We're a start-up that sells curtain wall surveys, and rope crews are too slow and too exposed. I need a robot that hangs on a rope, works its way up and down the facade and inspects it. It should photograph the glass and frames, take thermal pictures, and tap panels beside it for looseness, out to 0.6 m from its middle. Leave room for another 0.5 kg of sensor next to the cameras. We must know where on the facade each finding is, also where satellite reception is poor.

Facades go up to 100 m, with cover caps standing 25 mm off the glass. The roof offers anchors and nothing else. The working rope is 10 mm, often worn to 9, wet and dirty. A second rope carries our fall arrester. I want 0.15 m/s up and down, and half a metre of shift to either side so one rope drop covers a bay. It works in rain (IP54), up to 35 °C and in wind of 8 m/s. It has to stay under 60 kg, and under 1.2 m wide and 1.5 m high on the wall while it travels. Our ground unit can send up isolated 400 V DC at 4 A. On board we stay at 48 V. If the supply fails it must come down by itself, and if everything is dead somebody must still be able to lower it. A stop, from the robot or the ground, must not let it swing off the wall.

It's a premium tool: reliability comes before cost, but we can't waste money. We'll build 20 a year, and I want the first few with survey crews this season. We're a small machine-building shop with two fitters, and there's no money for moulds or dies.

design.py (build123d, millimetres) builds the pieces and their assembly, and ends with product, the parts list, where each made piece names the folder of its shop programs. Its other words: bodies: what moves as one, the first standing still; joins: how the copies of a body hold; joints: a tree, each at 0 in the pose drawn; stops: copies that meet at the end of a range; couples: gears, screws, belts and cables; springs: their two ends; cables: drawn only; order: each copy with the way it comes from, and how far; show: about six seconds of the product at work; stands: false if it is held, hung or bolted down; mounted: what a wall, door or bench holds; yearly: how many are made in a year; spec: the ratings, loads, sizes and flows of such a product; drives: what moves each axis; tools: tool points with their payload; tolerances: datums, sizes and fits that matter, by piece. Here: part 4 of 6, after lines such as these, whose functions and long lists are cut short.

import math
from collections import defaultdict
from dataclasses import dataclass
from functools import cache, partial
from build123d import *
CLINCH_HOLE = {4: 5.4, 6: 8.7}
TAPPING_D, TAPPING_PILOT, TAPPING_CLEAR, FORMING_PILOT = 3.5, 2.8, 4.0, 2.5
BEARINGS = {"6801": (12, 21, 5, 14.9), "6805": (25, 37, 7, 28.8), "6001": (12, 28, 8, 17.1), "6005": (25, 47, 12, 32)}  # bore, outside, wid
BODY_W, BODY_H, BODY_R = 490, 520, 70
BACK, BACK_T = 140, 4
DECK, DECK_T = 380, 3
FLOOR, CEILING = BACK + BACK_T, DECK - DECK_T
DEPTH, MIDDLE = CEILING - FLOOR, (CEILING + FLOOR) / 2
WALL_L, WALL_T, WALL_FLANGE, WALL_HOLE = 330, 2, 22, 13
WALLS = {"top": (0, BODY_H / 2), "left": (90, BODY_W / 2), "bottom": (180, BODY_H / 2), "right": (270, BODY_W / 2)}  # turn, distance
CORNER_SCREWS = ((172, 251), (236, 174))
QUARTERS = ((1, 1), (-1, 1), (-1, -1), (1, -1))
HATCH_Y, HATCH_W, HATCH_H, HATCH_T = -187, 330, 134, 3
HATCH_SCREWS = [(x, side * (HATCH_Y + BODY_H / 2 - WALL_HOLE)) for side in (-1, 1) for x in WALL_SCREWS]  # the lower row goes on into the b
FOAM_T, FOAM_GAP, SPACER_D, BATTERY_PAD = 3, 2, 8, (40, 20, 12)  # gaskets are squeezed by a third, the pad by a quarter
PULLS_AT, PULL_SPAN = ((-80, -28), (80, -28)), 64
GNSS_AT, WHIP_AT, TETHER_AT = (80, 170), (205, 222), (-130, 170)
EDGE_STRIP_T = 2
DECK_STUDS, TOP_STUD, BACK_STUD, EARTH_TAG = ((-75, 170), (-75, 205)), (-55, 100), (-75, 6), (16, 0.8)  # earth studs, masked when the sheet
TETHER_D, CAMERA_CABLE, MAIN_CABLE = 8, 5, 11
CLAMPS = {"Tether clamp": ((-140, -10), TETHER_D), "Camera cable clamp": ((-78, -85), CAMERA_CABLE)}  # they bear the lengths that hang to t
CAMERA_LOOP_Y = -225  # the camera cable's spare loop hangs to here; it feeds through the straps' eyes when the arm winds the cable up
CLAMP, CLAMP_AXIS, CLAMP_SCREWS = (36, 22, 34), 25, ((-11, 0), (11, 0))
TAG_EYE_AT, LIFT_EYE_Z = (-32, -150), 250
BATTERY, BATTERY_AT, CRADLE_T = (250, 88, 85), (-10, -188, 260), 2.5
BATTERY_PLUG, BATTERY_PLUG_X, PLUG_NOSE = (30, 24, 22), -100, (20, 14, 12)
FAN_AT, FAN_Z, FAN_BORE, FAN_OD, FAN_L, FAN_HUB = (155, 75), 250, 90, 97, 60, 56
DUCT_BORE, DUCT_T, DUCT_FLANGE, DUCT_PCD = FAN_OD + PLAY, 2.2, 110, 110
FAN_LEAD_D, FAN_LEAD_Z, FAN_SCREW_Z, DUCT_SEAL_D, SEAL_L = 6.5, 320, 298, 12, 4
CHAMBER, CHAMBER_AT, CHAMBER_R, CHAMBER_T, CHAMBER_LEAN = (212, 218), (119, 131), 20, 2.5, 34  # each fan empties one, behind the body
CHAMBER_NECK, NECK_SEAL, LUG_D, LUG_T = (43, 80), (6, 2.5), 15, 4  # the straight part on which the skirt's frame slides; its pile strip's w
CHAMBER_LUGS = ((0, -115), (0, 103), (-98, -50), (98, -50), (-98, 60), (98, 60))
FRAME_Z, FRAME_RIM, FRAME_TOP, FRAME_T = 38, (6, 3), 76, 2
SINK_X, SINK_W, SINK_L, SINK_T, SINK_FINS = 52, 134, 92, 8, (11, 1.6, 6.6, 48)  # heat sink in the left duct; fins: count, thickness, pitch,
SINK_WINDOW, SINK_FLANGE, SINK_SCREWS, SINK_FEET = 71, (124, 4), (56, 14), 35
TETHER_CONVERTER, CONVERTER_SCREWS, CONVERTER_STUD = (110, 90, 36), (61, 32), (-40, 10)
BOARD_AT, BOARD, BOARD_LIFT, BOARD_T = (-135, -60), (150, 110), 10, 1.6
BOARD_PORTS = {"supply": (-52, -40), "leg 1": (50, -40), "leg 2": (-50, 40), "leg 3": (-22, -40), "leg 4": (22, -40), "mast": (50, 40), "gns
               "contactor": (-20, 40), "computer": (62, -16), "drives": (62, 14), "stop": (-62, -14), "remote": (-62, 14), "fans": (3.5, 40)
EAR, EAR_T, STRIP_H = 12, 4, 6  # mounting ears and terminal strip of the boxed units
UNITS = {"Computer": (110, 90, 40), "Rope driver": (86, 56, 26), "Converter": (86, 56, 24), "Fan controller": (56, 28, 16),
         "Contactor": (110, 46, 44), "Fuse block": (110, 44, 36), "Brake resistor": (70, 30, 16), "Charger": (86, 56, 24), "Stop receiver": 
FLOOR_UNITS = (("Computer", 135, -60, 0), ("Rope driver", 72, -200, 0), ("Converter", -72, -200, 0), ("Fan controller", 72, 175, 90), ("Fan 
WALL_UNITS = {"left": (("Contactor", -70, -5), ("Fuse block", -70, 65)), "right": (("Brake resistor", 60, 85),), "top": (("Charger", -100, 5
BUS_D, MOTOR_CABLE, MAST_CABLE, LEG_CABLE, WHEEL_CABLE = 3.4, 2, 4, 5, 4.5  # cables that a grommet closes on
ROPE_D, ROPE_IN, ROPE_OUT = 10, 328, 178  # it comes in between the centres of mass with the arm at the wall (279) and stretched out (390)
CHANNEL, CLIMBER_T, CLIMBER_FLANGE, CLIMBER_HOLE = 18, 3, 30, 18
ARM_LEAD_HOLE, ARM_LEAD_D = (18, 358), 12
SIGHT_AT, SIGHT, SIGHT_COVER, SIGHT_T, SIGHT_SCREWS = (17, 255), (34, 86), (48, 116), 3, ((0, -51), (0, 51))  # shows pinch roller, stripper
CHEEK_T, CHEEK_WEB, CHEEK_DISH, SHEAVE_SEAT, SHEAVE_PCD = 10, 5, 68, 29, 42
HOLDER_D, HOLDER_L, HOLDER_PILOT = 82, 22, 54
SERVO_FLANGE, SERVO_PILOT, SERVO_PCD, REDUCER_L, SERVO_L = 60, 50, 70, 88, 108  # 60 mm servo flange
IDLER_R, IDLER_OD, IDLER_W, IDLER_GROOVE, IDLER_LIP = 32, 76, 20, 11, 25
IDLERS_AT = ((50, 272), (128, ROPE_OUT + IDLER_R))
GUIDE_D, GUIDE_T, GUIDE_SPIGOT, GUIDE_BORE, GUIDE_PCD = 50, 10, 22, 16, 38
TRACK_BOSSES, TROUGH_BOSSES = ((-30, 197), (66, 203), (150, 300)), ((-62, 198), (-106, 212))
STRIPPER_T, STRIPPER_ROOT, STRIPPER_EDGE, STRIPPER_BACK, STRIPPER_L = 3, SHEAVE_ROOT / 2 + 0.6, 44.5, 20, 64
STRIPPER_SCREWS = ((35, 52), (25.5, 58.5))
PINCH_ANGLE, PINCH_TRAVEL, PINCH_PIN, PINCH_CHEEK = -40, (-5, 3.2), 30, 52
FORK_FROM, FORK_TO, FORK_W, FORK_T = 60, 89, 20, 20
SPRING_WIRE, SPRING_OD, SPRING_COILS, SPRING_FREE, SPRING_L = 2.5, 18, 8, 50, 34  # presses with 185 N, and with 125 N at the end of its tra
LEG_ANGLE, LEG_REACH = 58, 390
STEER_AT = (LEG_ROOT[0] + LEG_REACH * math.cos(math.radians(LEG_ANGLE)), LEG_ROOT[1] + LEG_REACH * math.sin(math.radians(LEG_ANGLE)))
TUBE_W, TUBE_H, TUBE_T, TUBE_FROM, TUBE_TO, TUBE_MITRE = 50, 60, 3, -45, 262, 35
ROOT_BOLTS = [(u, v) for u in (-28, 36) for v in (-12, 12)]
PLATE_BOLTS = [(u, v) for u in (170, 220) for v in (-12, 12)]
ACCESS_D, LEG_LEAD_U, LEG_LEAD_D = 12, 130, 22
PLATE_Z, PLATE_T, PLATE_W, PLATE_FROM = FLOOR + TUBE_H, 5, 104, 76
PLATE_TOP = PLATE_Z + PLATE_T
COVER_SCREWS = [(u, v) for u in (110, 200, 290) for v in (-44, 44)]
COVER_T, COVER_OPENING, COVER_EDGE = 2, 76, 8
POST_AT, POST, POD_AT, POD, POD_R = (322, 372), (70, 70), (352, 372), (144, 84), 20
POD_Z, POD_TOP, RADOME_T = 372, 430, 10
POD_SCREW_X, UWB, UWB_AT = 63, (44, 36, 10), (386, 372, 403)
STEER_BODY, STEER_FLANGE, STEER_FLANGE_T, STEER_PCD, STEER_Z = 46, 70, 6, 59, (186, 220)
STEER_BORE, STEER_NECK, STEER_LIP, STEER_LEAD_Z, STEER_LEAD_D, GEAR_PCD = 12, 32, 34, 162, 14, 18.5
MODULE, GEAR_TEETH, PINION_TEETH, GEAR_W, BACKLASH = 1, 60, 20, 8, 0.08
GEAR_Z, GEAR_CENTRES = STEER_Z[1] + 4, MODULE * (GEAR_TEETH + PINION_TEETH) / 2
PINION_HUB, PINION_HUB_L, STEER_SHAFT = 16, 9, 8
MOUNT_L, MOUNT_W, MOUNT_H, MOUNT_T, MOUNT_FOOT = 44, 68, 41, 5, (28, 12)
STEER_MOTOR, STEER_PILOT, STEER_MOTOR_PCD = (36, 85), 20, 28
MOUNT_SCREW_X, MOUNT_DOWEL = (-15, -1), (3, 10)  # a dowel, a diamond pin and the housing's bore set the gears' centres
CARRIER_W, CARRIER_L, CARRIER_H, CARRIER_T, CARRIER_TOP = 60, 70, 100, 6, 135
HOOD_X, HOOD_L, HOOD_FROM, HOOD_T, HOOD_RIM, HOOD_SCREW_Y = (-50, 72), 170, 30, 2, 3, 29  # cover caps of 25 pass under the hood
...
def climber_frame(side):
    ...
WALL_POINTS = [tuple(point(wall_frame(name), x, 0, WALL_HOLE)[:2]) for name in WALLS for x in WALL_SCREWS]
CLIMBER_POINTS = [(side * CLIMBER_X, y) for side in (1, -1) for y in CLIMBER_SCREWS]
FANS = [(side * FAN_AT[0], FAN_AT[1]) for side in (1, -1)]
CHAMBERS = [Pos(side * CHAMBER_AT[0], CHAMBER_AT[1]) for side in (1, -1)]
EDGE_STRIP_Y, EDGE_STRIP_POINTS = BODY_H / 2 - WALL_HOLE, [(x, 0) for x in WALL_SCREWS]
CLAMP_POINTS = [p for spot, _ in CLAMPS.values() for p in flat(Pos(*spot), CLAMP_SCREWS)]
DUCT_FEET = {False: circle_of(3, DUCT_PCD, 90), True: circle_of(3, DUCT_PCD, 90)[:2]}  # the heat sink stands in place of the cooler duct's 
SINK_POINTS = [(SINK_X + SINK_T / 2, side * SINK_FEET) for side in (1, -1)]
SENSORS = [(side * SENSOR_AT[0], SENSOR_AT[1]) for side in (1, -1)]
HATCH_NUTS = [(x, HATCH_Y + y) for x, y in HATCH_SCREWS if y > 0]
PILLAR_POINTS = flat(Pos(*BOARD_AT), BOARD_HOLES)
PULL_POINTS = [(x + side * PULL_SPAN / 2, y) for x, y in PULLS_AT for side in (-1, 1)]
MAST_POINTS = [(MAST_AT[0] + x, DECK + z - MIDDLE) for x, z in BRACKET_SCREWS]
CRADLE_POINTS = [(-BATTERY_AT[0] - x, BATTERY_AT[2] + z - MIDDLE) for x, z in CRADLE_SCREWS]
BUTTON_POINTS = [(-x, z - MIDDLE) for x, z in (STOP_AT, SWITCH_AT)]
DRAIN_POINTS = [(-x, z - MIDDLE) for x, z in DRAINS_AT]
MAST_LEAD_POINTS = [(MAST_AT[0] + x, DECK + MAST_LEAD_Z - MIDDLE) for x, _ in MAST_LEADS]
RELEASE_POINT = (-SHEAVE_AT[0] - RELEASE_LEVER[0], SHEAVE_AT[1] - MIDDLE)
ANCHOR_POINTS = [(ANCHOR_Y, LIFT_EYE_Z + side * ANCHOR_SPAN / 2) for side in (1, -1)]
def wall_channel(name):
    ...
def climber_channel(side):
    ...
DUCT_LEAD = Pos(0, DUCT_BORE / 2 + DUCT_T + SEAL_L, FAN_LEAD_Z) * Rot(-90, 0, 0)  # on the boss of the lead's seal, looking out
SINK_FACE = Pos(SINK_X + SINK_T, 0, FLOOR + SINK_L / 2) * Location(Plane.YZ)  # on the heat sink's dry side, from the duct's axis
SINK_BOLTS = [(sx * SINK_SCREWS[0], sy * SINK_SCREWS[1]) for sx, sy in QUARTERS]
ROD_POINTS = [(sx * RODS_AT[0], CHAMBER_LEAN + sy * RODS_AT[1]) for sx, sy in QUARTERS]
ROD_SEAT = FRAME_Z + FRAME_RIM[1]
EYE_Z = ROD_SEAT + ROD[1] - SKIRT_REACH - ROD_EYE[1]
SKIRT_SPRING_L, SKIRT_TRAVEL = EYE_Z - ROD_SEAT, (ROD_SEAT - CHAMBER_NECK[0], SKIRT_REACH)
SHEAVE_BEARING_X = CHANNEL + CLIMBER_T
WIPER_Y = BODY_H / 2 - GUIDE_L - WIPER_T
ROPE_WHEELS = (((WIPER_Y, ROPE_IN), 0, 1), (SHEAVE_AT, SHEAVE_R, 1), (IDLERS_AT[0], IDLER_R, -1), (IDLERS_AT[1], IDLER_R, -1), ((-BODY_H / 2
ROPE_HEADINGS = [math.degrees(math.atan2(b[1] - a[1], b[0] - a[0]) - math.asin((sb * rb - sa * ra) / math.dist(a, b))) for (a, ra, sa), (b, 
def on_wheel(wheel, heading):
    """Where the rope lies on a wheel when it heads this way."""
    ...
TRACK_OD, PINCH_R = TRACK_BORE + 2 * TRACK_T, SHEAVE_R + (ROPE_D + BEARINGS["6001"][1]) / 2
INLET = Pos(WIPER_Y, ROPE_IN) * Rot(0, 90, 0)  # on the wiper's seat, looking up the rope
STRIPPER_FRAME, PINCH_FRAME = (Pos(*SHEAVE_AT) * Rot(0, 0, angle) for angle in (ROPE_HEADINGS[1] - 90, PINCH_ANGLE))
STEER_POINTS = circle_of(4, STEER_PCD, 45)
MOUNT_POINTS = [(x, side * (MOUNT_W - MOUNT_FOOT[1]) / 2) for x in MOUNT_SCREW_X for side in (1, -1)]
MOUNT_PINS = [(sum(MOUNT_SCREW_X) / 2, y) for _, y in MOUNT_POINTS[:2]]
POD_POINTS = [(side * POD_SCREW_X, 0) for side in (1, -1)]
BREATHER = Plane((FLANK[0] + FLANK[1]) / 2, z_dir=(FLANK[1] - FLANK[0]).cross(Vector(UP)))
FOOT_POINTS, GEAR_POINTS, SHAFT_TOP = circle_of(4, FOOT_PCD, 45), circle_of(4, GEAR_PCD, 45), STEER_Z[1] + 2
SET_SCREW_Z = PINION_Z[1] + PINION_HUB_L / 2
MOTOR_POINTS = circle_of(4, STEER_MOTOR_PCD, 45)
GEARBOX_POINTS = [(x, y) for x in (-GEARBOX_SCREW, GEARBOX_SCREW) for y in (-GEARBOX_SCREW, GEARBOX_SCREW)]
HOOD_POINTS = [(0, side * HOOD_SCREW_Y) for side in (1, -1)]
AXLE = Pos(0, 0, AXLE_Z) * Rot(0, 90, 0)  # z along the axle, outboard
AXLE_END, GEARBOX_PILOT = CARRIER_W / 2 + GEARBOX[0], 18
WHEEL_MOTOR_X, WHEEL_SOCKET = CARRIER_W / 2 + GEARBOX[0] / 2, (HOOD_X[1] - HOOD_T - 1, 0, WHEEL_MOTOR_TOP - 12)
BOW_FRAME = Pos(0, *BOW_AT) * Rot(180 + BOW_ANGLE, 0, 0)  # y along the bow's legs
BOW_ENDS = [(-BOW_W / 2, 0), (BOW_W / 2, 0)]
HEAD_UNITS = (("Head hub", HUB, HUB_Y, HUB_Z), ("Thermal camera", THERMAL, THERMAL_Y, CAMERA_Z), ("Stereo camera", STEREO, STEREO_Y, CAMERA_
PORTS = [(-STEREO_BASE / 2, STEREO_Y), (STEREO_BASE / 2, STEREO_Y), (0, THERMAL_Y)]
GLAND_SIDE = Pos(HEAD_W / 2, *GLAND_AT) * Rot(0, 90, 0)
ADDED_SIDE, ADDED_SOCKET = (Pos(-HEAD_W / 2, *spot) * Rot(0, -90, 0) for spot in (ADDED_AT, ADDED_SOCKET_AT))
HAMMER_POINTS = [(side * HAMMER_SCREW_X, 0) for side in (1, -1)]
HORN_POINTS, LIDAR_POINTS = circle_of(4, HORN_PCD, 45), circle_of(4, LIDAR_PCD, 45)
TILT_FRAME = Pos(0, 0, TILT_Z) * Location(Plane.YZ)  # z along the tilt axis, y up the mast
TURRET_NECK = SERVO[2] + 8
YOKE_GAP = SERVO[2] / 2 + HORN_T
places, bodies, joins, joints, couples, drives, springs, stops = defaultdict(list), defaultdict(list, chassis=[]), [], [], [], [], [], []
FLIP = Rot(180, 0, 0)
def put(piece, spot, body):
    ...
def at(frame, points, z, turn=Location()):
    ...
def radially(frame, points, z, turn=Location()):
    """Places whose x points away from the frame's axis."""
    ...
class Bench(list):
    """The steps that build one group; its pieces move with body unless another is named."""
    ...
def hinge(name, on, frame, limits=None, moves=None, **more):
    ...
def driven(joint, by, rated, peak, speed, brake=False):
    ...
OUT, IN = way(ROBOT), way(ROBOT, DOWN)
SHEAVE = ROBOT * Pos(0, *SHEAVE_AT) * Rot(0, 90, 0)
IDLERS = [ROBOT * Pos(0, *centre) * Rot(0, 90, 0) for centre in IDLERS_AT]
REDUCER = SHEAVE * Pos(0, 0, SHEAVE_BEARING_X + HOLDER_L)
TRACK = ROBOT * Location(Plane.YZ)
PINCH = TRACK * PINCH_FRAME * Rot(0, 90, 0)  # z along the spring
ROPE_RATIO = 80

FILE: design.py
CONVERTER = ROBOT * Pos(*FANS[1]) * SINK_FACE
TETHER_EARTH, DECK_EARTH = (ROBOT * Pos(*spot, CEILING) * FLIP for spot in DECK_STUDS)  # each looks into the body, with its tag's barrel on -x
TOP_EARTH, BACK_EARTH = ROBOT * wall_frame("top") * Pos(*TOP_STUD, WALL_T), ROBOT * Pos(*BACK_STUD, FLOOR) * Rot(0, 0, 180)
CONVERTER_EARTH = CONVERTER * Pos(*CONVERTER_STUD, TETHER_CONVERTER[2]) * Rot(0, 0, 90)


def clinch_flanges(bench, plate, frame, channel):
    for side in (1, -1):
        for d, hole in CLINCH_HOLE.items():
            spots = [frame * Pos(x, side * (DEPTH / 2 - channel.t), channel.hole_height) * Rot(90 * side, 0, 0) for x, s, size in channel.flange_holes if (s, size) == (side, hole)]
            if spots:
                bench.several(f"Clinch nut M{d}", spots, 8, join=(plate, "press"))


def climber_side(side):
    """One plate with its nuts and its bearing holder."""
    bench, frame, outward = Bench(), ROBOT * climber_frame(side), SHEAVE * Rot(0, 90 - 90 * side, 0)
    plate = bench.fit("Right climber plate" if side > 0 else "Left climber plate", frame)
    clinch_flanges(bench, plate, frame, climber_channel(side))
    if side < 0:
        bench.fit("Arm grommet", frame * Pos(-ARM_LEAD_HOLE[0], ARM_LEAD_HOLE[1] - MIDDLE), far=12, join=(plate, "snap"))
        sight = frame * Pos(-SIGHT_AT[0], SIGHT_AT[1] - MIDDLE)
        bench.several("Clinch nut M4", at(sight, SIGHT_SCREWS, 0, FLIP), 8, join=(plate, "press"))
        bench.fit("Sight cover", sight * Pos(0, 0, CLIMBER_T), far=20)
        bench.screws("Button", 4, 8, at(sight, SIGHT_SCREWS, CLIMBER_T + SIGHT_T))
    bench.fit("Bearing holder", outward * Pos(0, 0, SHEAVE_BEARING_X))
    return bench, outward


def build_track():
    bench, fork, frame, width = Bench(), Bench("pinch"), TRACK * PINCH_FRAME, BEARINGS["6001"][2]
    blade, roller = TRACK * STRIPPER_FRAME * Pos(0, 0, -STRIPPER_T / 2), frame * Pos(PINCH_R, 0)
    track = bench.fit("Rope track", TRACK)
    bench.fit("Rope wiper", TRACK * INLET, far=20, join=(track, "press"))
    spring = bench.fit("Pinch spring", PINCH * Pos(0, 0, FORK_TO), DOWN, 70)
    fork.fit("Pinch fork", frame)
    inner, _ = fork.bearing("6001", roller * Pos(0, 0, -width / 2), way(PINCH, DOWN), "pinch", "pinch roller", 25)
    bench.group("pinch fork", fork, way(PINCH, DOWN), 40)
    bench.fit("Pinch pin", roller * Pos(0, 0, -PINCH_PIN / 2), far=35, body="pinch", join=(inner, "press"))
    bench.fit("Stripper", blade, DOWN, 20)
    bench.screws("Tapping", TAPPING_D, 13, at(blade, STRIPPER_SCREWS, 0, FLIP))
    joints.append({"name": "pinch", "type": "slide", "on": "chassis", "moves": "pinch", "at": point(roller), "axis": way(PINCH), "range": list(PINCH_TRAVEL), "holds_by": "load"})  # it rides on the rope
    springs.append({"copy": spring, "from": ["pinch", point(PINCH, z=FORK_TO)], "to": ["chassis", point(PINCH, z=FORK_TO + SPRING_L)]})
    hinge("pinch roller", "pinch", roller)
    return bench


def build_climber():
    """The rope wraps 230 degrees of a 26 degree V up to the pinch roller, which follows it until it is squeezed or worn to 8.2.
    With no tail at all, a rope of 9 holds 4,800 N wet (friction 0.2) and 690 N slimy (0.12); the robot weighs 529."""
    bolts = circle_of(4, SERVO_PCD, 45)

    def screw_to_plate(side):
        outer = (side * SHEAVE_BEARING_X, Rot(90 - 90 * side, 0, 0))
        bench.screws("Button", 6, 12, at(TRACK, (*IDLERS_AT, *ANCHOR_POINTS), *outer))
        bench.screws("Tapping", TAPPING_D, 13, at(TRACK, TRACK_BOSSES + TROUGH_BOSSES, *outer))

    bench, right = climber_side(1)
    _, output, pinion = bench.unit([("Rope reducer", REDUCER, "chassis"), ("Rope reducer output", REDUCER, "sheave"), ("Rope reducer input", REDUCER, "rope rotor")], way(SHEAVE))
    bench.screws("Cap", 5, 35, at(right, bolts, CHANNEL, FLIP))
    motor = REDUCER * Pos(0, 0, REDUCER_L)
    case, rotor = bench.unit([("Rope motor", motor, "chassis"), ("Rope motor rotor", motor, "rope rotor")], way(SHEAVE))
    bench.screws("Cap", 5, 16, at(motor, bolts, 7))

    wheel = Bench("sheave")
    shaft = wheel.fit("Sheave shaft", SHEAVE)
    wheel.fit("Sheave cheek", SHEAVE, DOWN)
    wheel.fit("Sheave cheek", SHEAVE * FLIP)
    wheel.screws("Cap", 5, 16, at(SHEAVE, circle_of(6, SHEAVE_PCD), -CHEEK_WEB, FLIP))
    for end in (SHEAVE, SHEAVE * FLIP):
        inner, _ = wheel.bearing("6005", end * Pos(0, 0, SHEAVE_BEARING_X), way(end), "sheave", "chassis")
        joins.append([inner, shaft, "press"])
    bench.group("sheave", wheel, way(SHEAVE, DOWN), 80)
    hinge("sheave", "chassis", SHEAVE)
    hinge("rope rotor", "chassis", SHEAVE)
    couples.append({"follows": "rope rotor", "drive": "sheave", "ratio": ROPE_RATIO, "between": [pinion, output], "unit": True})
    driven("sheave", (case, rotor), 44, 70, 225, True)
    bench.fit("Rope trough", TRACK, (-1, 0, 0), 100)
    bench.group("rope track", build_track(), way(TRACK, (1, 0, 0)), 300)
    bench.fit("Anchor block", ROBOT, (-1, 0, 0))

    for k, frame in enumerate(IDLERS, 1):
        name, roller, axle = f"idler {k}", Bench(), Bench()
        near, far = (end * Pos(0, 0, IDLER_W / 2 - BEARINGS["6001"][2]) for end in (frame, frame * FLIP))
        idler, pin = roller.fit("Idler", frame, body=name), axle.fit("Idler pin", frame)
        # one bearing is pressed onto the pin and the other into the idler; then a stepped sleeve presses the two together, on an anvil under both rings
        rings = [host.bearing("6001", seat, way(frame, DOWN), "chassis", name) for host, seat in ((axle, near), (roller, far))]
        roller.group(f"idler pin {k}", axle, way(frame), 60)
        joins.extend(join for inner, outer in rings for join in ([outer, idler, "press"], [inner, pin, "press"]))
        roller.fit("Idler spacer", frame, DOWN)
        bench.group(name, roller, way(frame, DOWN), 60)
        hinge(name, "chassis", frame)
    screw_to_plate(1)

    other, left = climber_side(-1)
    other.screws("Cap", 5, 35, at(left, bolts, CHANNEL, FLIP))
    other.several("Lock nut M5", at(left, bolts, SHEAVE_BEARING_X + HOLDER_L))
    bench.group("left climber plate", other, way(left), 60)
    screw_to_plate(-1)
    return bench


def on_wall(name, x, y):
    """On a wall's outer face, looking out."""
    return ROBOT * wall_frame(name) * Pos(x, y) * FLIP


def build_wall(name):
    bench, frame = Bench(), ROBOT * wall_frame(name)
    wall = bench.fit(f"{name.title()} wall", frame)
    clinch_flanges(bench, wall, frame, wall_channel(name))
    if name == "top":
        bench.earth(TOP_EARTH, wall, WALL_T)
    if name == "right":
        bench.panel("Brake release", on_wall(name, *RELEASE_POINT), WALL_T)
    for unit, x, y in WALL_UNITS.get(name, ()):
        bench.fit(unit, frame * Pos(x, y, WALL_T))
        bench.screws("Button", 4, 6, at(frame * Pos(x, y), ears(UNITS[unit]), 0, FLIP))
    if name in ("top", "bottom"):
        exit = on_wall(name, 0, (ROPE_IN if name == "top" else ROPE_OUT) - MIDDLE)
        guide = bench.fit("Rope guide", exit)
        bench.screws("Button", 4, 10, at(exit, circle_of(3, GUIDE_PCD, 270), -WALL_T, FLIP))
    if name == "top":
        bench.several("Mast grommet", at(frame, MAST_LEAD_POINTS, 0), 12, join=(wall, "snap"))
        bench.fit("Mast bracket", MAST, (0, 1, 0))
        bench.screws("Tapping", TAPPING_D, 13, at(frame, MAST_POINTS, WALL_T))
    if name == "bottom":
        bench.fit("Tail tube", exit * Pos(0, 0, -WALL_T) * FLIP, join=(guide, "glue"))
        bench.several("Drain plug", at(frame, DRAIN_POINTS, WALL_T, FLIP), 10, join=(wall, "snap"))
        for piece, spot in zip(("Stop button", "Main switch"), BUTTON_POINTS):
            bench.panel(piece, on_wall(name, *spot), WALL_T)
        bench.fit("Battery cradle", ROBOT * Pos(*BATTERY_AT), (0, 1, 0))
        bench.screws("Tapping", TAPPING_D, 13, at(frame, CRADLE_POINTS, 0, FLIP))
    return bench


def build_fan(name, frame, cooler):
    bench = Bench()
    duct = bench.fit("Cooler duct" if cooler else "Fan duct", frame)
    by = bench.unit([("Fan", frame * Pos(0, 0, FAN_Z), "chassis"), ("Impeller", frame * Pos(0, 0, FAN_Z), name)], OUT, 140)
    bench.screws_round("Button", 3, 6, 3, DUCT_BORE + 2 * DUCT_T, frame * Pos(0, 0, FAN_SCREW_Z), 90)
    bench.fit("Duct seal", frame * DUCT_LEAD, far=10, join=(duct, "press"))
    bench.fit("Duct gasket", frame * Pos(0, 0, CEILING - FOAM_GAP), far=10, join=(duct, "glue"))
    if cooler:
        bench.fit("Heat sink", frame, (1, 0, 0))
        bench.screws("Button", 4, 10, at(CONVERTER, SINK_BOLTS, -SINK_T - SINK_FLANGE[1], FLIP))
        bench.fit("Tether converter", CONVERTER)
        bench.screws("Button", 4, 10, at(CONVERTER, CONVERTER_POINTS, EAR_T))
        bench.earth(CONVERTER_EARTH)
    hinge(name, "chassis", frame * Pos(0, 0, FAN_Z))
    driven(name, by, 0.16, 0.2, 180000)
    return bench


def build_chamber(name, frame):
    bench, brush, seats = Bench(), Bench(name), at(frame, ROD_POINTS, ROD_SEAT)
    chamber = bench.fit("Suction chamber", frame)
    bench.fit("Neck seal", frame, DOWN, 15, join=(chamber, "glue"))
    for seat in seats:
        springs.append({"copy": bench.fit("Skirt spring", seat, DOWN, 35), "from": [name, point(seat)], "to": ["chassis", point(seat, z=SKIRT_SPRING_L)]})
    sleeve = brush.fit("Skirt frame", frame)
    brush.fit("Skirt", frame, DOWN, 20, join=(sleeve, "glue"))
    bench.group(name, brush, IN, 40)
    rods = bench.several("Guide rod", seats, 115, name)
    bench.several("Lock nut M6", at(frame, ROD_POINTS, FRAME_Z, FLIP), 40, name)
    joints.append({"name": name, "type": "slide", "on": "chassis", "moves": name, "at": point(frame, 0, CHAMBER_LEAN, EYE_Z), "axis": IN, "range": list(SKIRT_TRAVEL),
                   "holds_by": "load"})  # it rides on the wall
    stops.extend({"joint": name, "at": end, "between": [copy, chamber]} for end, copy in zip(SKIRT_TRAVEL, (sleeve, rods[0])))
    return bench


def module_frame(sx, sy):
    """A wheel module on its steering axis, with its motor outboard."""
    return ROBOT * Pos(sx * STEER_AT[0], sy * STEER_AT[1]) * Rot(0, 0, 90 - 90 * sx)


def hand_frame(sy):
    return ROBOT * Rot(0, 0, 90 - 90 * sy)


def corner_frame(sx, sy, x, y, z):
    return ROBOT * Pos(sx * x, sy * y, z)


def build_wheel_module(k, frame):
    steer, wheel, axis = f"steering {k}", f"wheel {k}", frame * AXLE
    bench, rim = Bench(steer), Bench(wheel)
    carrier = bench.fit("Wheel carrier", frame)
    shaft = bench.fit("Steering shaft", frame)
    bench.fit("Cable seal", frame * Pos(0, -STEER_NECK / 2, STEER_LEAD_Z) * Rot(90, 0, 0), far=10, join=(shaft, "press"))
    bench.screws("Button", 4, 12, at(frame, FOOT_POINTS, CARRIER_TOP - CARRIER_T, FLIP))
    _, outer = bench.bearing("6801", axis * Pos(0, 0, -CARRIER_W / 2), way(axis, DOWN), wheel, steer)
    joins.append([outer, carrier, "press"])
    by = bench.unit([("Wheel motor", frame, steer), ("Wheel motor output", axis, wheel)], way(axis))
    bench.screws("Cap", 4, 40, at(axis, GEARBOX_POINTS, AXLE_END))
    hub = rim.fit("Wheel hub", axis)
    rim.fit("Hub core", axis, join=(hub, "glue"))
    rim.fit("Tyre", axis, join=(hub, "glue"))
    bench.group(wheel, rim, way(frame, DOWN), 110)
    bench.fit("Axle", axis, DOWN, 100, wheel)
    bench.fit("Axle washer", axis * Pos(0, 0, AXLE_END), far=10, body=wheel)
    bench.screws("Button", 5, 10, [axis * Pos(0, 0, AXLE_END + 1.2)], wheel)
    bench.fit("Wheel hood", frame, far=215)
    bench.screws("Button", 4, 8, at(frame, HOOD_POINTS, CARRIER_TOP + HOOD_T))
    hinge(steer, "chassis", frame * Pos(0, 0, PLATE_Z), (-90, 90))
    hinge(wheel, steer, axis)
    driven(wheel, by, 4, 8, 200)
    return bench


def build_leg(k, sx, sy):
    leg, module, steer, pinion_body = ROBOT * leg_frame(sx, sy), module_frame(sx, sy), f"steering {k}", f"pinion {k}"
    post, drive = leg * Pos(LEG_REACH, 0), leg * Pos(LEG_REACH - GEAR_CENTRES, 0)
    bench = Bench()
    plate = bench.fit("Leg plate", leg * Pos(0, 0, PLATE_Z))
    bench.several("Clinch nut M6", at(leg, PLATE_BOLTS, PLATE_TOP), 8, join=(plate, "press"))
    tube = bench.fit("Outrigger", leg * Pos(0, 0, FLOOR + TUBE_H / 2), DOWN)
    bench.screws("Cap", 6, 12, at(leg, PLATE_BOLTS, PLATE_Z - TUBE_T, FLIP), sunk=TUBE_H)
    bench.several("Blanking plug", at(leg, PLATE_BOLTS, FLOOR + TUBE_T, FLIP), 10, join=(tube, "snap"))
    bench.fit("Leg grommet", leg * Pos(LEG_LEAD_U, 0, PLATE_Z - TUBE_T), far=15, join=(tube, "snap"))
    bench.fit("Outrigger plug", leg * Pos(TUBE_TO, 0, FLOOR + TUBE_H / 2), (1, 0, 0), 30, join=(tube, "glue"))
    housing = bench.fit("Steering housing", post)
    bench.screws("Button", 4, 10, at(post, STEER_POINTS, PLATE_Z, FLIP))
    for z, come in ((STEER_Z[0], IN), (STEER_Z[1] - BEARINGS["6805"][2], OUT)):
        joins.append([bench.bearing("6805", post * Pos(0, 0, z), come, steer, "chassis", 20)[1], housing, "press"])

    # the pinion is turned so that its teeth lie in the gear's gaps
    mesh = (math.degrees(math.atan2(-sy * math.sin(math.radians(LEG_ANGLE)), -math.cos(math.radians(LEG_ANGLE)))) * sx) % (360 / GEAR_TEETH)
    spun = drive * Rot(0, 0, 90 + 180 / PINION_TEETH + mesh * GEAR_TEETH / PINION_TEETH)
    servo, top = Bench(), Pos(0, 0, PLATE_TOP + MOUNT_H)
    mount = servo.fit("Steering motor mount", drive * Pos(0, 0, PLATE_TOP))
    pins = at(drive, MOUNT_PINS, PLATE_Z + MOUNT_DOWEL[1], Rot(0, 0, 90) * FLIP)
    servo.dowels(MOUNT_DOWEL, pins[:1], mount)
    servo.diamond_pins(MOUNT_DOWEL, pins[1:], mount)
    by = servo.unit([("Steering motor", drive * top, "chassis"), ("Steering motor shaft", spun * top, pinion_body)], OUT)
    servo.screws("Cap", 3, 10, at(drive * top, MOTOR_POINTS, -MOUNT_T, FLIP))
    pinion = servo.fit("Pinion", spun, DOWN, 40, pinion_body)
    servo.screws_round("Set", 4, 5, 1, STEER_SHAFT + 9, spun * Pos(0, 0, SET_SCREW_Z), 90, pinion_body)

    bench.group(f"steering drive {k}", servo, OUT, 60)
    bench.screws("Button", 4, 12, at(drive, MOUNT_POINTS, PLATE_Z, FLIP))
    bench.group(f"wheel module {k}", build_wheel_module(k, module), IN, 60)
    gear = bench.fit("Steering gear", module, far=3, body=steer)
    bench.came_in(way(leg, (1, 0, 0)), 90)
    bench.screws("Cap", 3, 16, at(module, GEAR_POINTS, GEAR_Z + GEAR_W), steer)
    bench.fit("Cable bush", module * Pos(0, 0, GEAR_Z + GEAR_W), far=15, body=steer, join=(gear, "press"))
    hinge(pinion_body, "chassis", drive * top)
    couples.append({"follows": pinion_body, "drive": steer, "ratio": -GEAR_TEETH / PINION_TEETH, "between": [pinion, gear]})
    driven(steer, by, 6, 12, 45)

    cover = bench.fit("Leg cover A" if sx * sy > 0 else "Leg cover B", hand_frame(sy), far=140)
    bench.screws("Tapping", TAPPING_D, 16, at(leg, COVER_SCREWS, PLATE_Z, FLIP), sunk=PLATE_Z)
    seat, outward = (Vector(sx * v.X, sy * v.Y, v.Z) for v in (BREATHER.offset(-COVER_T).origin, BREATHER.z_dir))
    bench.fit("Breather", ROBOT * facing(seat, outward), far=10, join=(cover, "snap"))
    aerial, pod = corner_frame(sx, sy, *UWB_AT) * Rot(0, 0, 90), corner_frame(sx, sy, *POD_AT, POD_TOP)
    bench.fit("UWB module", aerial)
    bench.screws("Tapping", TAPPING_D, 13, at(aerial, ears(UWB), EAR_T), sunk=30)
    bench.fit("Radome", pod)
    bench.screws("Tapping", TAPPING_D, 13, at(pod, POD_POINTS, 4))
    return bench


RATINGS = {"Large": (49, 107, 30), "Medium": (26, 70, 45), "Small": (5.4, 19, 60)}  # rated and peak N m, the lesser of reducer and motor at 70 %; degrees a second


def build_joint(name, j, frame, fixed, moving, limits, turn=0, flange=None, reverse=False):
    """An arm joint as one cartridge. With reverse its motor lies in the link that it moves."""
    size, rotor, out, seat = j.name, f"{name} rotor", frame * Rot(0, 0, turn), BEARINGS["6801"][2]
    front, rear = way(frame), way(frame, DOWN)
    bench, spindle, end = Bench(fixed), Bench(rotor), Bench(moving)
    housing = bench.fit(f"{size} joint housing", frame)
    stator = bench.fit(f"{size} stator", frame, DOWN, join=(housing, "glue"))
    shaft = spindle.fit(f"{size} rotor shaft", frame)
    spindle.fit("Conduit bush", frame * Pos(0, 0, j.brake_end + ROTOR_TAIL), DOWN, 15, join=(shaft, "press"))
    magnets = spindle.fit(f"{size} rotor", frame, DOWN, join=(shaft, "glue"))
    rings = [spindle.bearing("6801", frame * Pos(0, 0, z), come, rotor, fixed) for z, come in ((j.wall_end, front), (j.sleeve_end + 3 - seat, rear))]
    joins.extend([[inner, shaft, "press"] for inner, _ in rings] + [[rings[0][1], housing, "press"]])
    bench.group(rotor, spindle, rear, 70)
    shield = bench.fit(f"{size} end shield", frame, DOWN)
    bench.fit("Lead sleeve", frame * Pos(*polar(j.lead_r, MOTOR_LEAD), j.plate_end), DOWN, 15, join=(shield, "press"))
    bench.unit([(f"{size} brake", frame, fixed), (f"{size} brake disc", frame, rotor)], rear)
    bench.several(f"Board pillar M2.5x{j.brake_l + 5}", at(frame, post_points(j), j.plate_end - 2, FLIP), 30)
    bench.fit("Motor encoder ring", frame * Pos(0, 0, j.brake_end), DOWN, body=rotor, join=(shaft, "glue"))  # a weak retaining compound, which a puller parts
    wave = bench.fit(f"{size} wave generator", frame, body=rotor)
    bench.fit("Circlip", frame * Pos(0, 0, j.clip_z), body=rotor, join=(shaft, "snap"))
    if j.dowel:
        bench.diamond_pins(CASE_DOWEL, radially(frame, dowel_points(j, j.case), j.gear_end - CASE_DOWEL[1] / 2), housing)
    _, flexspline = bench.unit([(f"{size} reducer", frame, fixed), (f"{size} reducer output", out, moving)], front)
    bench.screws("Reducer", *j.case[1:3], at(frame, case_points(j), case_head_z(j)))
    bench.fit(f"{size} seal", frame, join=(housing, "press"))
    plate = end.fit(flange or f"{size} output flange", out)
    if j.dowel:
        end.diamond_pins(j.dowel, radially(out, dowel_points(j, j.output), OUTPUT_Z + j.dowel[1] / 2, FLIP), plate)
    end.fit(f"{size} conduit", out, DOWN)
    end.fit("Conduit nut", out * Pos(0, 0, FLANGE_WEB), far=30)
    bench.group(f"{name} output", end, front, 120)
    bench.screws("Reducer", *j.output[1:3], at(out, output_points(j), FLANGE_WEB), moving)
    bench.fit("Output encoder ring", out * Pos(0, 0, j.brake_end), DOWN, body=moving)
    bench.fit(f"{size} driver board", frame * Pos(0, 0, j.board_back), DOWN)
    bench.screws("Cap", 2.5, 6, at(frame, post_points(j), j.board_back, FLIP))
    bench.fit("Conduit nut", out * Pos(0, 0, j.brake_end - RING_HUB) * FLIP, far=20, body=moving)
    hinge(name, moving if reverse else fixed, frame, limits, fixed if reverse else moving)
    hinge(rotor, fixed, frame)
    couples.append({"follows": rotor, "drive": name, "ratio": RATIO if reverse else -RATIO, "between": [wave, flexspline], "unit": True})
    driven(name, (stator, magnets), *RATINGS[size], True)
    return bench


SHOULDER = ROBOT * Location(Plane((0, LARGE.drop, DECK + SHOULDER_H), x_dir=DOWN, z_dir=(0, 1, 0)))
SWING_OUTPUT = SHOULDER * Pos(SHOULDER_H - BASE_H, 0, -LARGE.drop) * Rot(0, -90, 0)
SWING = SWING_OUTPUT * Rot(0, 0, SWING_TURN)
BASE = ROBOT * Pos(0, 0, DECK)
BATTERY_SOCKET = ROBOT * Pos(*BATTERY_AT) * Pos(BATTERY_PLUG_X, 0, BATTERY[2])
ELBOW = SHOULDER * Pos(-UPPER_ARM, 0, ELBOW_Z) * Rot(0, 0, 180)
ROLL = ELBOW * Pos(ROLL_AT, 0, -MEDIUM.drop) * Rot(0, -90, 0)
TILT = ROBOT * Location(Plane((SMALL.drop, 0, DECK + SHOULDER_H + UPPER_ARM + FOREARM), x_dir=DOWN, z_dir=(1, 0, 0)))
LINK = TILT * Rot(0, 0, WRIST_TILT)
TWIST = LINK * HEAD_JOINT
HEAD = TWIST * Pos(0, 0, HALF_GAP + TOOL_T)
SOLENOID = HEAD * Pos(0, HEAD_Y[1] + HAMMER_Y, HEAD_H - HEAD_T)
STRAPS = (SHOULDER * UPPER_FRAME * Pos(0, 0, STRAP_AT[0]) * Rot(0, 0, -90), ROLL * Pos(0, 0, -SMALL.face - STRAP_AT[1]) * Rot(0, 0, 90))
MAST = ROBOT * Pos(*MAST_AT, DECK)
PAN = MAST * Pos(0, 0, MAST_BASE[2] - MAST_TOP_T)
TURRET = PAN * Pos(0, 0, HORN_T)
NOD = TURRET * TILT_FRAME
LIDAR_FOOT = NOD * Rot(-90, 0, 0) * Pos(0, 0, YOKE_H + YOKE_T)


def fit_cap(bench, j, frame, body):
    bench.fit(f"{j.name} cap", frame, body=body)
    for spot, inward in spokes(3, j.od - 2 * SINK, frame * Pos(0, 0, -CAP_SPIGOT / 2), 0):
        bench.fit("Cap fixing screw", facing(spot, [-v for v in inward]), far=CAP_SCREW + 4, body=body)


def build_head():
    bench, nose, lid = Bench("head"), Bench("head"), Bench("head")
    case = bench.fit("Head case", HEAD)
    bench.fit("Head spigot", HEAD, far=HEAD_H + 10, join=(case, "glue"))
    bench.fit("Bow", HEAD * BOW_FRAME, (0, 1, 0))
    bench.screws("Cap", 5, 16, [HEAD * BOW_FRAME * Pos(x, -BOW_SEAT) * Rot(90, 0, 0) for x, _ in BOW_ENDS])
    shell = nose.fit("Head nose", HEAD * Pos(0, HEAD_Y[1]))
    nose.fit("Striker seal", SOLENOID * Pos(0, 0, HEAD_T + STRIKER_BOSS[1] - STRIKER_SEAL[1]), far=10, join=(shell, "press"))
    by = nose.unit([("Solenoid", SOLENOID, "head"), ("Plunger", SOLENOID, "hammer")], way(HEAD, (0, -1, 0)), 70)
    nose.screws("Button", 3, 8, at(SOLENOID, HAMMER_POINTS, HEAD_T))
    nose.fit("Striker", SOLENOID, body="hammer")
    joints.append({"name": "hammer", "type": "slide", "on": "head", "moves": "hammer", "at": point(SOLENOID), "axis": way(SOLENOID), "range": [0, HAMMER_STROKE]})
    driven("hammer", by, 10, 30, 500)
    bench.group("nose", nose, way(HEAD, (0, 1, 0)), 40)
    bench.screws("Tapping", TAPPING_D, 13, [HEAD * Pos(x, HEAD_Y[1] - HEAD_T, z) * Rot(90, 0, 0) for x, z in NOSE_SCREWS])
    bench.came_in(way(HEAD), 70)
    gland = HEAD * GLAND_SIDE * Pos(0, 0, GLAND_BLISTER[2])
    bench.fit("Gland", gland)
    bench.fit("Gland nut", gland * Pos(0, 0, -HEAD_T) * FLIP, far=15)
    bench.panel("Microphone", HEAD * Pos(MICROPHONE_AT[0], HEAD_Y[0], MICROPHONE_AT[1]) * Rot(90, 0, 0), HEAD_T)
    bench.panel("Sensor socket", HEAD * ADDED_SOCKET, HEAD_T)
    for name, size, y, z in HEAD_UNITS:
        bench.fit(name, HEAD * Pos(0, y, z), far=90)
        bench.screws("Tapping", TAPPING_D, 13, at(HEAD * Pos(0, y, z), ears(size), EAR_T), sunk=HEAD_H - z)
    cover = lid.fit("Head lid", HEAD * Pos(0, 0, HEAD_H))
    for piece, ports in (("Window", PORTS[:2]), ("Thermal window", PORTS[2:])):
        lid.several(piece, at(HEAD, ports, HEAD_H + LID_T - 1), join=(cover, "glue"))
    return bench, lid

def build_arm(bench):
    def seat(link, name, j, frame, fixed, moving, limits, **more):
        link.group(f"{name} joint", build_joint(name, j, frame, fixed, moving, limits, **more), way(frame), 125)
        link.link_screws(j.radial, j.od, frame * Pos(0, 0, -j.screw_z), fixed)

    def housed(piece, come, name, j, frame, fixed, *motion, **more):
        """The joint goes into its housing on the bench, where the bus is plugged in through the open neck."""
        link = Bench(fixed)
        link.fit(piece, frame)
        seat(link, name, j, frame, fixed, *motion, **more)
        bench.group(name, link, come, 30)

    def follow(piece, spot, j, body):
        bench.fit(piece, spot, UP, 30, body)
        bench.link_screws(j.radial, j.od, spot * Pos(0, 0, j.screw_z), body)

    base, bulkhead = Bench(), Bench()
    cup = bulkhead.fit("Swing cup", ROBOT)
    bulkhead.fit("Bus seal", ROBOT * CUP_LEAD, far=10, join=(cup, "press"))
    bench.group("swing cup", bulkhead, OUT, 40)
    joins.append([cup, "Deck-1", "glue"])
    base.dowels(BASE_DOWEL, at(BASE, BASE_PINS, BASE_FLANGE_T, FLIP), base.fit("Arm base", BASE))
    bench.group("arm base", base, OUT, 60)
    bench.screws("Cap", 6, 20, at(BASE, BASE_BOLTS, BASE_FLANGE_T))
    seat(bench, "swing", LARGE, SWING, "chassis", "shoulder housing", (-175, 175), turn=-SWING_TURN)
    housed("Shoulder housing", OUT, "shoulder", LARGE, SHOULDER, "shoulder housing", "upper arm", (-100, 100))
    bench.link_screws(LARGE.radial, LARGE.od, SWING_OUTPUT * Pos(0, 0, LARGE.screw_z), "shoulder housing")
    follow("Upper arm", SHOULDER, LARGE, "upper arm")
    housed("Elbow housing", way(ELBOW, DOWN), "elbow", MEDIUM, ELBOW, "elbow housing", "upper arm", (-120, 120), reverse=True)
    bench.link_screws(MEDIUM.radial, MEDIUM.od, ELBOW * Pos(0, 0, MEDIUM.screw_z), "upper arm")

    bench.group("roll joint", build_joint("roll", SMALL, ROLL, "forearm", "elbow housing", (-175, 175), reverse=True), OUT, 30)
    bench.link_screws(SMALL.radial, SMALL.od, ROLL * Pos(0, 0, SMALL.screw_z), "elbow housing")
    bench.fit("Forearm", ROLL, DOWN, 100, "forearm")
    bench.link_screws(SMALL.radial, SMALL.od, ROLL * Pos(0, 0, -SMALL.screw_z), "forearm")
    housed("Wrist housing", OUT, "tilt", SMALL, TILT, "forearm", "wrist link", (-90 - WRIST_TILT, 90 - WRIST_TILT), turn=WRIST_TILT)
    bench.link_screws(SMALL.radial, WRIST_TEE.end_d, TILT * neck_screw_frame(WRIST_TEE), "forearm")
    for j, frame, body in ((LARGE, SHOULDER, "shoulder housing"), (MEDIUM, ELBOW, "elbow housing"), (SMALL, TILT, "forearm")):
        fit_cap(bench, j, frame * Pos(0, 0, j.barrel_end) * Rot(0, 180, 0), body)
    follow("Wrist link", LINK, SMALL, "wrist link")
    seat(bench, "twist", SMALL, TWIST, "wrist link", "head", (-150, 150), flange="Tool flange")
    bench.dowels(TOOL_DOWEL, at(HEAD, TOOL_PIN, -TOOL_DOWEL[1] / 2), "Tool flange-1", "head")

    for x, j, _, z in UPPER_ENDS:
        fit_cap(bench, j, SHOULDER * Pos(x, 0, z) * Rot(0, 0, 60 if x else 0), "upper arm")
    for piece, spot, body, link in zip(("Upper arm strap", "Forearm strap"), STRAPS, ("upper arm", "forearm"), ("Upper arm-1", "Forearm-1")):
        bench.append({"put": [strap := put(piece, spot, body)], "in_place": "wound"})
        joins.append([strap, link, "tie"])

    head, lid = build_head()
    bench.group("head", head, way(HEAD), 40)
    bench.screws("Cap", 6, 20, at(HEAD, TOOL_POINTS, HEAD_BOSS + SPIGOT_COLLAR_T), "head", HEAD_H)
    bench.group("head lid", lid, way(HEAD), 30)
    bench.screws("Tapping", TAPPING_D, 13, at(HEAD, HEAD_SCREWS, HEAD_H + 4), "head")


def build_mast():
    bench, top = Bench(), Bench("nod")
    bench.fit("Mast base", MAST)
    by = bench.unit([("Servo", PAN, "chassis"), ("Servo horn", PAN, "pan")], IN)
    bench.screws("Cap", 2.5, 6, at(MAST, SERVO_HOLES, MAST_BASE[2] - 2.8))
    hinge("pan", "chassis", PAN, (-90, 90))
    driven("pan", by, 1.5, 4, 90)
    bench.fit("Thrust ring", MAST * Pos(0, 0, MAST_BASE[2]))
    bench.fit("Turret", TURRET, body="pan")
    bench.screws("Cap", 2.5, 10, at(TURRET, HORN_POINTS, TURRET_FOOT), "pan", TURRET_TOP)
    bench.fit("Turret keeper", MAST * Pos(0, 0, MAST_BASE[2]), far=TURRET_TOP + 5)
    bench.screws("Tapping", TAPPING_D, 16, at(MAST, KEEPER_SCREWS, MAST_BASE[2] + KEEPER_T))
    servo = NOD * Pos(0, 0, SERVO[2] / 2)
    by = bench.unit([("Servo", servo, "pan"), ("Servo horn", servo, "nod")], OUT)
    hinge("nod", "pan", NOD, (-60, 60))
    driven("nod", by, 1.5, 4, 90)
    top.fit("Yoke", NOD)
    top.unit([(piece, LIDAR_FOOT * Pos(0, 0, sum(LIDAR[:k])), "nod") for k, piece in enumerate(("Lidar", "Lidar window", "Lidar cap"))], OUT)
    top.screws("Cap", 3, 10, at(LIDAR_FOOT, LIDAR_POINTS, -YOKE_T, FLIP))
    bench.group("lidar", top, OUT, 50)
    for side in (NOD, NOD * Rot(0, 180, 0)):
        bench.screws("Cap", 2.5, 8, at(side, [p for p in SERVO_HOLES if p[1] < 0], TURRET_NECK / 2), "pan")
        bench.screws("Cap", 2.5, 8, at(side, HORN_POINTS, YOKE_GAP + YOKE_T), "nod")
    return bench


def build_robot():
    bench, deck, hatch = Bench(), Bench(), Bench()
    plate = bench.fit("Back plate", ROBOT * Pos(0, 0, BACK))
    legs = [ROBOT * leg_frame(*quarter) for quarter in QUARTERS]
    bench.several("Clinch nut M6", [spot for leg in legs for spot in at(leg, ROOT_BOLTS, BACK, FLIP)], 8, join=(plate, "press"))
    bench.earth(BACK_EARTH, plate, BACK_T)
    bench.several("Pressure sensor", at(ROBOT, SENSORS, FLOOR))
    bench.fit("Eye bolt", ROBOT * Pos(*TAG_EYE_AT, BACK) * FLIP)
    bench.fit("Nut M8", ROBOT * Pos(*TAG_EYE_AT, FLOOR))
    for name, x, y, turn in FLOOR_UNITS:
        frame = ROBOT * Pos(x, y, FLOOR) * Rot(0, 0, turn)
        bench.fit(name, frame)
        bench.screws("Button", 4, 8, at(frame, ears(UNITS[name]), EAR_T))
    bench.several(f"Board pillar M3x{BOARD_LIFT}", at(ROBOT, PILLAR_POINTS, FLOOR))
    bench.fit("Main board", ROBOT * Pos(*BOARD_AT, FLOOR + BOARD_LIFT))
    bench.screws("Button", 3, 6, at(ROBOT, PILLAR_POINTS, FLOOR + BOARD_LIFT + BOARD_T))
    bench.group("climber", build_climber(), OUT, 250)
    bench.screws("Button", 4, 10, at(ROBOT, CLIMBER_POINTS, BACK, FLIP))
    for name, centre in zip(("right fan", "left fan"), FANS):
        frame, cooler = ROBOT * Pos(*centre), centre[0] < 0
        bench.group(name, build_fan(name, frame, cooler), OUT, 250)
        bench.screws("Tapping", TAPPING_D, 13, at(frame, DUCT_FEET[cooler], BACK, FLIP))
    bench.screws("Button", 4, 12, at(ROBOT * Pos(*FANS[1]), SINK_POINTS, BACK, FLIP))
    for name in WALLS:
        bench.group(f"{name} wall", build_wall(name), way(ROBOT * wall_frame(name), DOWN), 140)
    bench.screws("Button", 4, 10, at(ROBOT, WALL_POINTS, BACK, FLIP))
    bench.fit("Eye bolt", on_wall("top", 0, LIFT_EYE_Z - MIDDLE))  # for lifting, and for the fall arrester on the site's second rope
    for k, (leg, (sx, sy)) in enumerate(zip(legs, QUARTERS), 1):
        bench.group(f"leg {k}", build_leg(k, sx, sy), way(leg, (1, 0, 0)), 160)
        bench.screws("Cap", 6, 12, at(leg, ROOT_BOLTS, FLOOR + TUBE_T), sunk=TUBE_H)
        bench.fit("Corner A" if sx * sy > 0 else "Corner B", hand_frame(sy), far=250)
    bench.screws("Tapping", TAPPING_D, 13, at(ROBOT, quartered(CORNER_SCREWS), BACK, FLIP))

    cover = deck.fit("Deck", ROBOT * Pos(0, 0, CEILING))
    deck.several("Clinch nut M4", at(ROBOT, HATCH_NUTS + CLAMP_POINTS, CEILING, FLIP), 8, join=(cover, "press"))
    for spot in (TETHER_EARTH, DECK_EARTH):
        deck.earth(spot, cover, DECK_T)
    for piece, spot in (("GNSS aerial", GNSS_AT), ("Whip aerial", WHIP_AT), ("Tether socket", TETHER_AT)):
        deck.panel(piece, ROBOT * Pos(*spot, DECK), DECK_T)
    bench.group("deck", deck, OUT, 80)
    bench.screws("Button", 4, 10, at(ROBOT, [p for p in WALL_POINTS if HATCH_Y < p[1] < EDGE_STRIP_Y] + CLIMBER_POINTS, DECK))
    strip = ROBOT * Pos(0, EDGE_STRIP_Y, DECK)
    bench.fit("Edge strip", strip)
    bench.screws("Button", 4, 12, at(strip, EDGE_STRIP_POINTS, EDGE_STRIP_T))
    for name, (spot, _) in CLAMPS.items():
        bench.fit(name, ROBOT * Pos(*spot, DECK))
    bench.screws("Cap", 4, 40, at(ROBOT, CLAMP_POINTS, DECK + CLAMP[2]))
    bench.screws("Tapping", TAPPING_D, 13, at(ROBOT, quartered(CORNER_SCREWS), DECK))
    battery = bench.fit("Battery", ROBOT * Pos(*BATTERY_AT), far=130)
    bench.fit("Battery plug", BATTERY_SOCKET, join=(battery, "press"))
    lid = ROBOT * Pos(0, HATCH_Y, DECK + FOAM_GAP)
    sheet = hatch.fit("Hatch", lid)
    hatch.several("Pull", at(lid, PULLS_AT, HATCH_T))
    hatch.screws("Button", 4, 10, at(lid, PULL_POINTS, 0, FLIP))
    for piece in ("Battery pad", "Hatch gasket"):
        hatch.fit(piece, lid * FLIP, join=(sheet, "glue"))
    hatch.several("Hatch spacer", at(lid, HATCH_SCREWS, 0, FLIP), 6, join=(sheet, "glue"))
    bench.group("hatch", hatch, OUT, 30)
    bench.screws("Button", 4, 12, at(lid, HATCH_SCREWS, HATCH_T))
    bench.group("mast", build_mast(), OUT, 30)
    bench.screws("Tapping", TAPPING_D, 13, at(MAST, MAST_SCREWS, 4), sunk=MAST_BASE[2])
    build_arm(bench)
    for side, place in zip(("right", "left"), CHAMBERS):
        frame = ROBOT * place
        bench.group(f"{side} chamber", build_chamber(f"{side} skirt", frame), IN, 150)
        bench.screws("Button", 4, 8, at(frame, CHAMBER_LUGS, BACK - LUG_T, FLIP), sunk=BACK)
    return bench


order = build_robot()


# ---------------------------------------------------------------- ropes and cables

def via(frame, *points, body="chassis"):
    return [(body, Vector(point(frame, *p))) for p in points]


def cable(d, finish, corners):
    """A cable through these corners, each rounded to a little over three diameters."""
    spots = [p for _, p in corners]
    ways = [(b - a).normalized() for a, b in zip(spots, spots[1:])]
    through = [(corners[0][0], spots[0], ways[0])]
    for (body, p), before, after in zip(corners[1:], ways, ways[1:]):
        back = 3.05 * d * math.tan(math.radians(before.get_angle(after)) / 2)
        through += [(body, p - before * back, before), (body, p + after * back, after)]
    through.append((corners[-1][0], spots[-1], ways[-1]))
    kept = [b for a, b in zip([None] + through, through) if a is None or (b[1] - a[1]).length > 0.5]
    return {"d": d, "finish": finish, "through": [[body, [round(v, 2) for v in p], [round(v, 4) for v in w]] for body, p, w in kept]}


def lead(d, *corners):
    return cable(d, "black rubber", [corner for part in corners for corner in part])


def working_rope():
    """Down to the sheave, round it, back round both idlers and out through the bottom."""
    through = [((BODY_H / 2 + 1300, ROPE_IN), 180), ((WIPER_Y, ROPE_IN), 180)]
    for wheel, start, end in zip(ROPE_WHEELS[1:], ROPE_HEADINGS, ROPE_HEADINGS[1:]):
        wrap = (wheel[2] * (end - start)) % 360
        for k in range((steps := math.ceil(wrap / 45)) + 1):
            heading = start + wheel[2] * wrap * k / steps
            through.append((on_wheel(wheel, heading), heading))
    through.append(((20 - HANGS_AT, ROPE_OUT), 180))
    return {"d": ROPE_D, "finish": "#3c3c48 cloth", "through": [["chassis", point(ROBOT, 0, *p), way(ROBOT, (0, *polar(1, heading)))] for p, heading in through]}


PORT_Z = FLOOR + BOARD_LIFT + BOARD_T + 7


def port(name, lane):
    """Straight up from a socket of the main board."""
    x, y = (a + b for a, b in zip(BOARD_AT, BOARD_PORTS[name]))
    return via(ROBOT, (x, y, PORT_Z), (x, y, lane))


def floor_socket(k, along, lane):
    name, x, y, turn = FLOOR_UNITS[k]
    return via(ROBOT * Pos(x, y) * Rot(0, 0, turn), (along, 0, lane), (along, 0, FLOOR + UNITS[name][2] + STRIP_H))


def wall_socket(wall, k, along, reach):
    name, x, y = WALL_UNITS[wall][k]
    top = WALL_T + UNITS[name][2] + STRIP_H
    return via(ROBOT * wall_frame(wall) * Pos(x, y), (along, 0, top + reach), (along, 0, top))


def inside(*points):
    return via(ROBOT, *points)


def hanging(clamp):
    """Through a clamp on the deck, and on to the ground."""
    (x, y), _ = CLAMPS[clamp]
    return inside((x, y + 45, DECK + CLAMP_AXIS), (x, 20 - HANGS_AT, DECK + CLAMP_AXIS))


def through_joint(j, frame, fixed, moving, angle=0):
    """From a socket on the back of a joint's board, in a loop, and through its conduit."""
    plug, (x, y) = j.board_back - PLUG_H, polar(BUS_R, angle)
    return via(frame, (x, y, plug), (x, y, plug - 11), (0, 0, plug - 11), body=fixed) + via(frame, (0, 0, j.gear_end), body=moving)


def rim_socket(j, frame, body, *before):
    return via(frame, *before, (j.board_d / 2 - 1, 0, j.board_z + 2.5), body=body)


def joint_leads(j, frame, body):
    return [lead(MOTOR_CABLE, via(frame, (*polar(j.lead_r, MOTOR_LEAD), j.wall_end - 1 - j.stack), (*polar(j.lead_r, MOTOR_LEAD), j.board_z), body=body)),
            lead(1.6, via(frame, (*polar(j.lead_r, BRAKE_LEAD), j.plate_end - 6), (*polar(j.lead_r, BRAKE_LEAD), j.board_z), body=body))]


def arm_cables():
    socket_in = lambda j, frame, body, rise: via(frame, (*polar(BUS_R, BUS_IN), j.board_back - PLUG_H - rise), (*polar(BUS_R, BUS_IN), j.board_back - PLUG_H), body=body)
    large, medium, small = (j.board_z + 2.5 for j in (LARGE, MEDIUM, SMALL))
    hub = (0, HUB_Y, HUB_Z + HUB[2] + STRIP_H)
    runs = [wall_socket("left", 0, 42, 50)[::-1] + inside((-115, -8, 290), (-115, -8, ARM_LEAD_HOLE[1]), (-60, *ARM_LEAD_HOLE))
            + socket_in(LARGE, SWING, "chassis", point(ROBOT.inverse() * SWING, z=LARGE.board_back - PLUG_H)[2] - ARM_LEAD_HOLE[1]),
            through_joint(LARGE, SWING, "chassis", "shoulder housing") + rim_socket(LARGE, SHOULDER, "shoulder housing", (74, 0, -LARGE.drop), (54, 0, large)),
            through_joint(LARGE, SHOULDER, "shoulder housing", "upper arm") + via(SHOULDER, (0, 0, UPPER_RISE[0]), (-UPPER_ARM, 0, UPPER_RISE[1]), body="upper arm")
            + through_joint(MEDIUM, ELBOW, "elbow housing", "upper arm", BUS_IN)[::-1],
            rim_socket(MEDIUM, ELBOW, "elbow housing", (ROLL_AT - 18, 0, -MEDIUM.drop), (ROLL_AT - 18, 0, medium))[::-1] + through_joint(SMALL, ROLL, "forearm", "elbow housing", BUS_IN)[::-1],
            via(ROLL, (BUS_R, 0, SMALL.board_back - PLUG_H), (BUS_R, 0, SMALL.board_back - 14), (0, 0, SMALL.board_back - 50), body="forearm")
            + rim_socket(SMALL, TILT, "forearm", (90, 0, -SMALL.drop), (44, 0, small + 1)),
            through_joint(SMALL, TILT, "forearm", "wrist link") + via(LINK, (0, 0, 21), (-40, 0, 19), (-52, 0, 0), (-49.5, 0, -28), body="wrist link") + socket_in(SMALL, TWIST, "wrist link", 11),
            through_joint(SMALL, TWIST, "wrist link", "head") + via(HEAD, (0, 0, hub[2] + 12), (0, HUB_Y, hub[2] + 12), hub, body="head")]
    motors = ((LARGE, SWING, "chassis"), (LARGE, SHOULDER, "shoulder housing"), (MEDIUM, ELBOW, "elbow housing"), (SMALL, ROLL, "forearm"), (SMALL, TILT, "forearm"), (SMALL, TWIST, "wrist link"))
    return [lead(BUS_D, run) for run in runs] + [wire for motor in motors for wire in joint_leads(*motor)]


def head_cables():
    top = HUB_Z + HUB[2] + STRIP_H
    hub = lambda x: [(x, HUB_Y, top), (x, HUB_Y, top + 12)]
    runs = [hub(6) + [(6, THERMAL_Y - 5, top + 12), (6, THERMAL_Y - 5, CAMERA_Z)], hub(-8) + [(-8, STEREO_Y, top + 12), (-8, STEREO_Y, CAMERA_Z)],
            hub(-4) + [(0, HEAD_Y[1] - 30, 45), (0, HEAD_Y[1] + HAMMER_Y - HAMMER[0] / 2, 45)],
            hub(-16) + [(MICROPHONE_AT[0], 0, MICROPHONE_AT[1]), (MICROPHONE_AT[0], HEAD_Y[0] + 22, MICROPHONE_AT[1])],
            hub(-26) + [(-46, *ADDED_SOCKET_AT), (22 - HEAD_W / 2, *ADDED_SOCKET_AT)]]
    eyes = [(spot, strap_eye(d), body) for spot, d, body in zip(STRAPS, (UPPER_TUBE[0][1], SMALL.od), ("upper arm", "forearm"))]
    data = (via(HEAD, (24, HUB_Y, top), (24, HUB_Y, top + 17), (48, 85, top + 17), (48, *GLAND_AT), (HEAD_W / 2 + 58, *GLAND_AT), (HEAD_W / 2 + 30, 60, -60), (95, 40, -170), body="head")
            + via(eyes[1][0], (eyes[1][1], 0, -60), (eyes[1][1], 0, 15), (eyes[1][1] + 60, 0, 60), body="forearm")
            + via(eyes[0][0], (eyes[0][1] + 12, 0, 200), (eyes[0][1], 0, 60), (eyes[0][1], 0, -22), (eyes[0][1] + 40, 0, -40), body="upper arm")
            + inside((70, CAMERA_LOOP_Y, 540), (-40, CAMERA_LOOP_Y, 500), (-95, -15, 470)) + hanging("Camera cable clamp"))
    return [lead(3, via(HEAD, *run, body="head")) for run in runs] + [cable(CAMERA_CABLE, "#b4b6b4 rubber", data)]


def leg_cables(k, sx, sy):
    leg, module, name, lane, axis = ROBOT * leg_frame(sx, sy), module_frame(sx, sy), f"leg {k}", 206 + 3 * k, FLOOR + TUBE_H / 2
    across = {1: inside((-85, -160, lane), (88, -160, lane), (88, 128, lane)), 2: inside((-226, 25, lane), (-226, 134, lane)), 3: [], 4: inside((-113, -172, lane), (100, -172, lane))}[k]
    socket_u, socket_z, reach = LEG_REACH - GEAR_CENTRES, PLATE_TOP + MOUNT_H + 12, STEER_MOTOR[0] / 2 + 4
    feed = port(name, lane) + across + via(leg, (-63, 0, lane), (-63, 0, axis), (LEG_LEAD_U, 0, axis), (LEG_LEAD_U, 0, socket_z + 8), (socket_u - reach, 0, socket_z + 8))
    top = UWB_AT[2] + UWB[2] + STRIP_H
    aerial = (via(leg, (socket_u - reach, 0, socket_z + 22), (socket_u - 50, 0, socket_z + 22))
              + inside(*[(sx * x, sy * y, z) for x, y, z in ((*POST_AT, socket_z + 22), (*POST_AT, top + 13), (*UWB_AT[:2], top + 13), (*UWB_AT[:2], top))]))
    wheel = (via(leg, (socket_u + reach, 0, socket_z + 22), (LEG_REACH, 0, socket_z + 22))
             + via(module, (0, 0, STEER_LEAD_Z), (0, -48, STEER_LEAD_Z), (70, -48, 150), (135, -26, 150), (135, 0, WHEEL_SOCKET[2]), WHEEL_SOCKET, body=f"steering {k}"))
    return [lead(LEG_CABLE, feed), lead(3, aerial), cable(WHEEL_CABLE, "#9a9c9c rubber", wheel)]
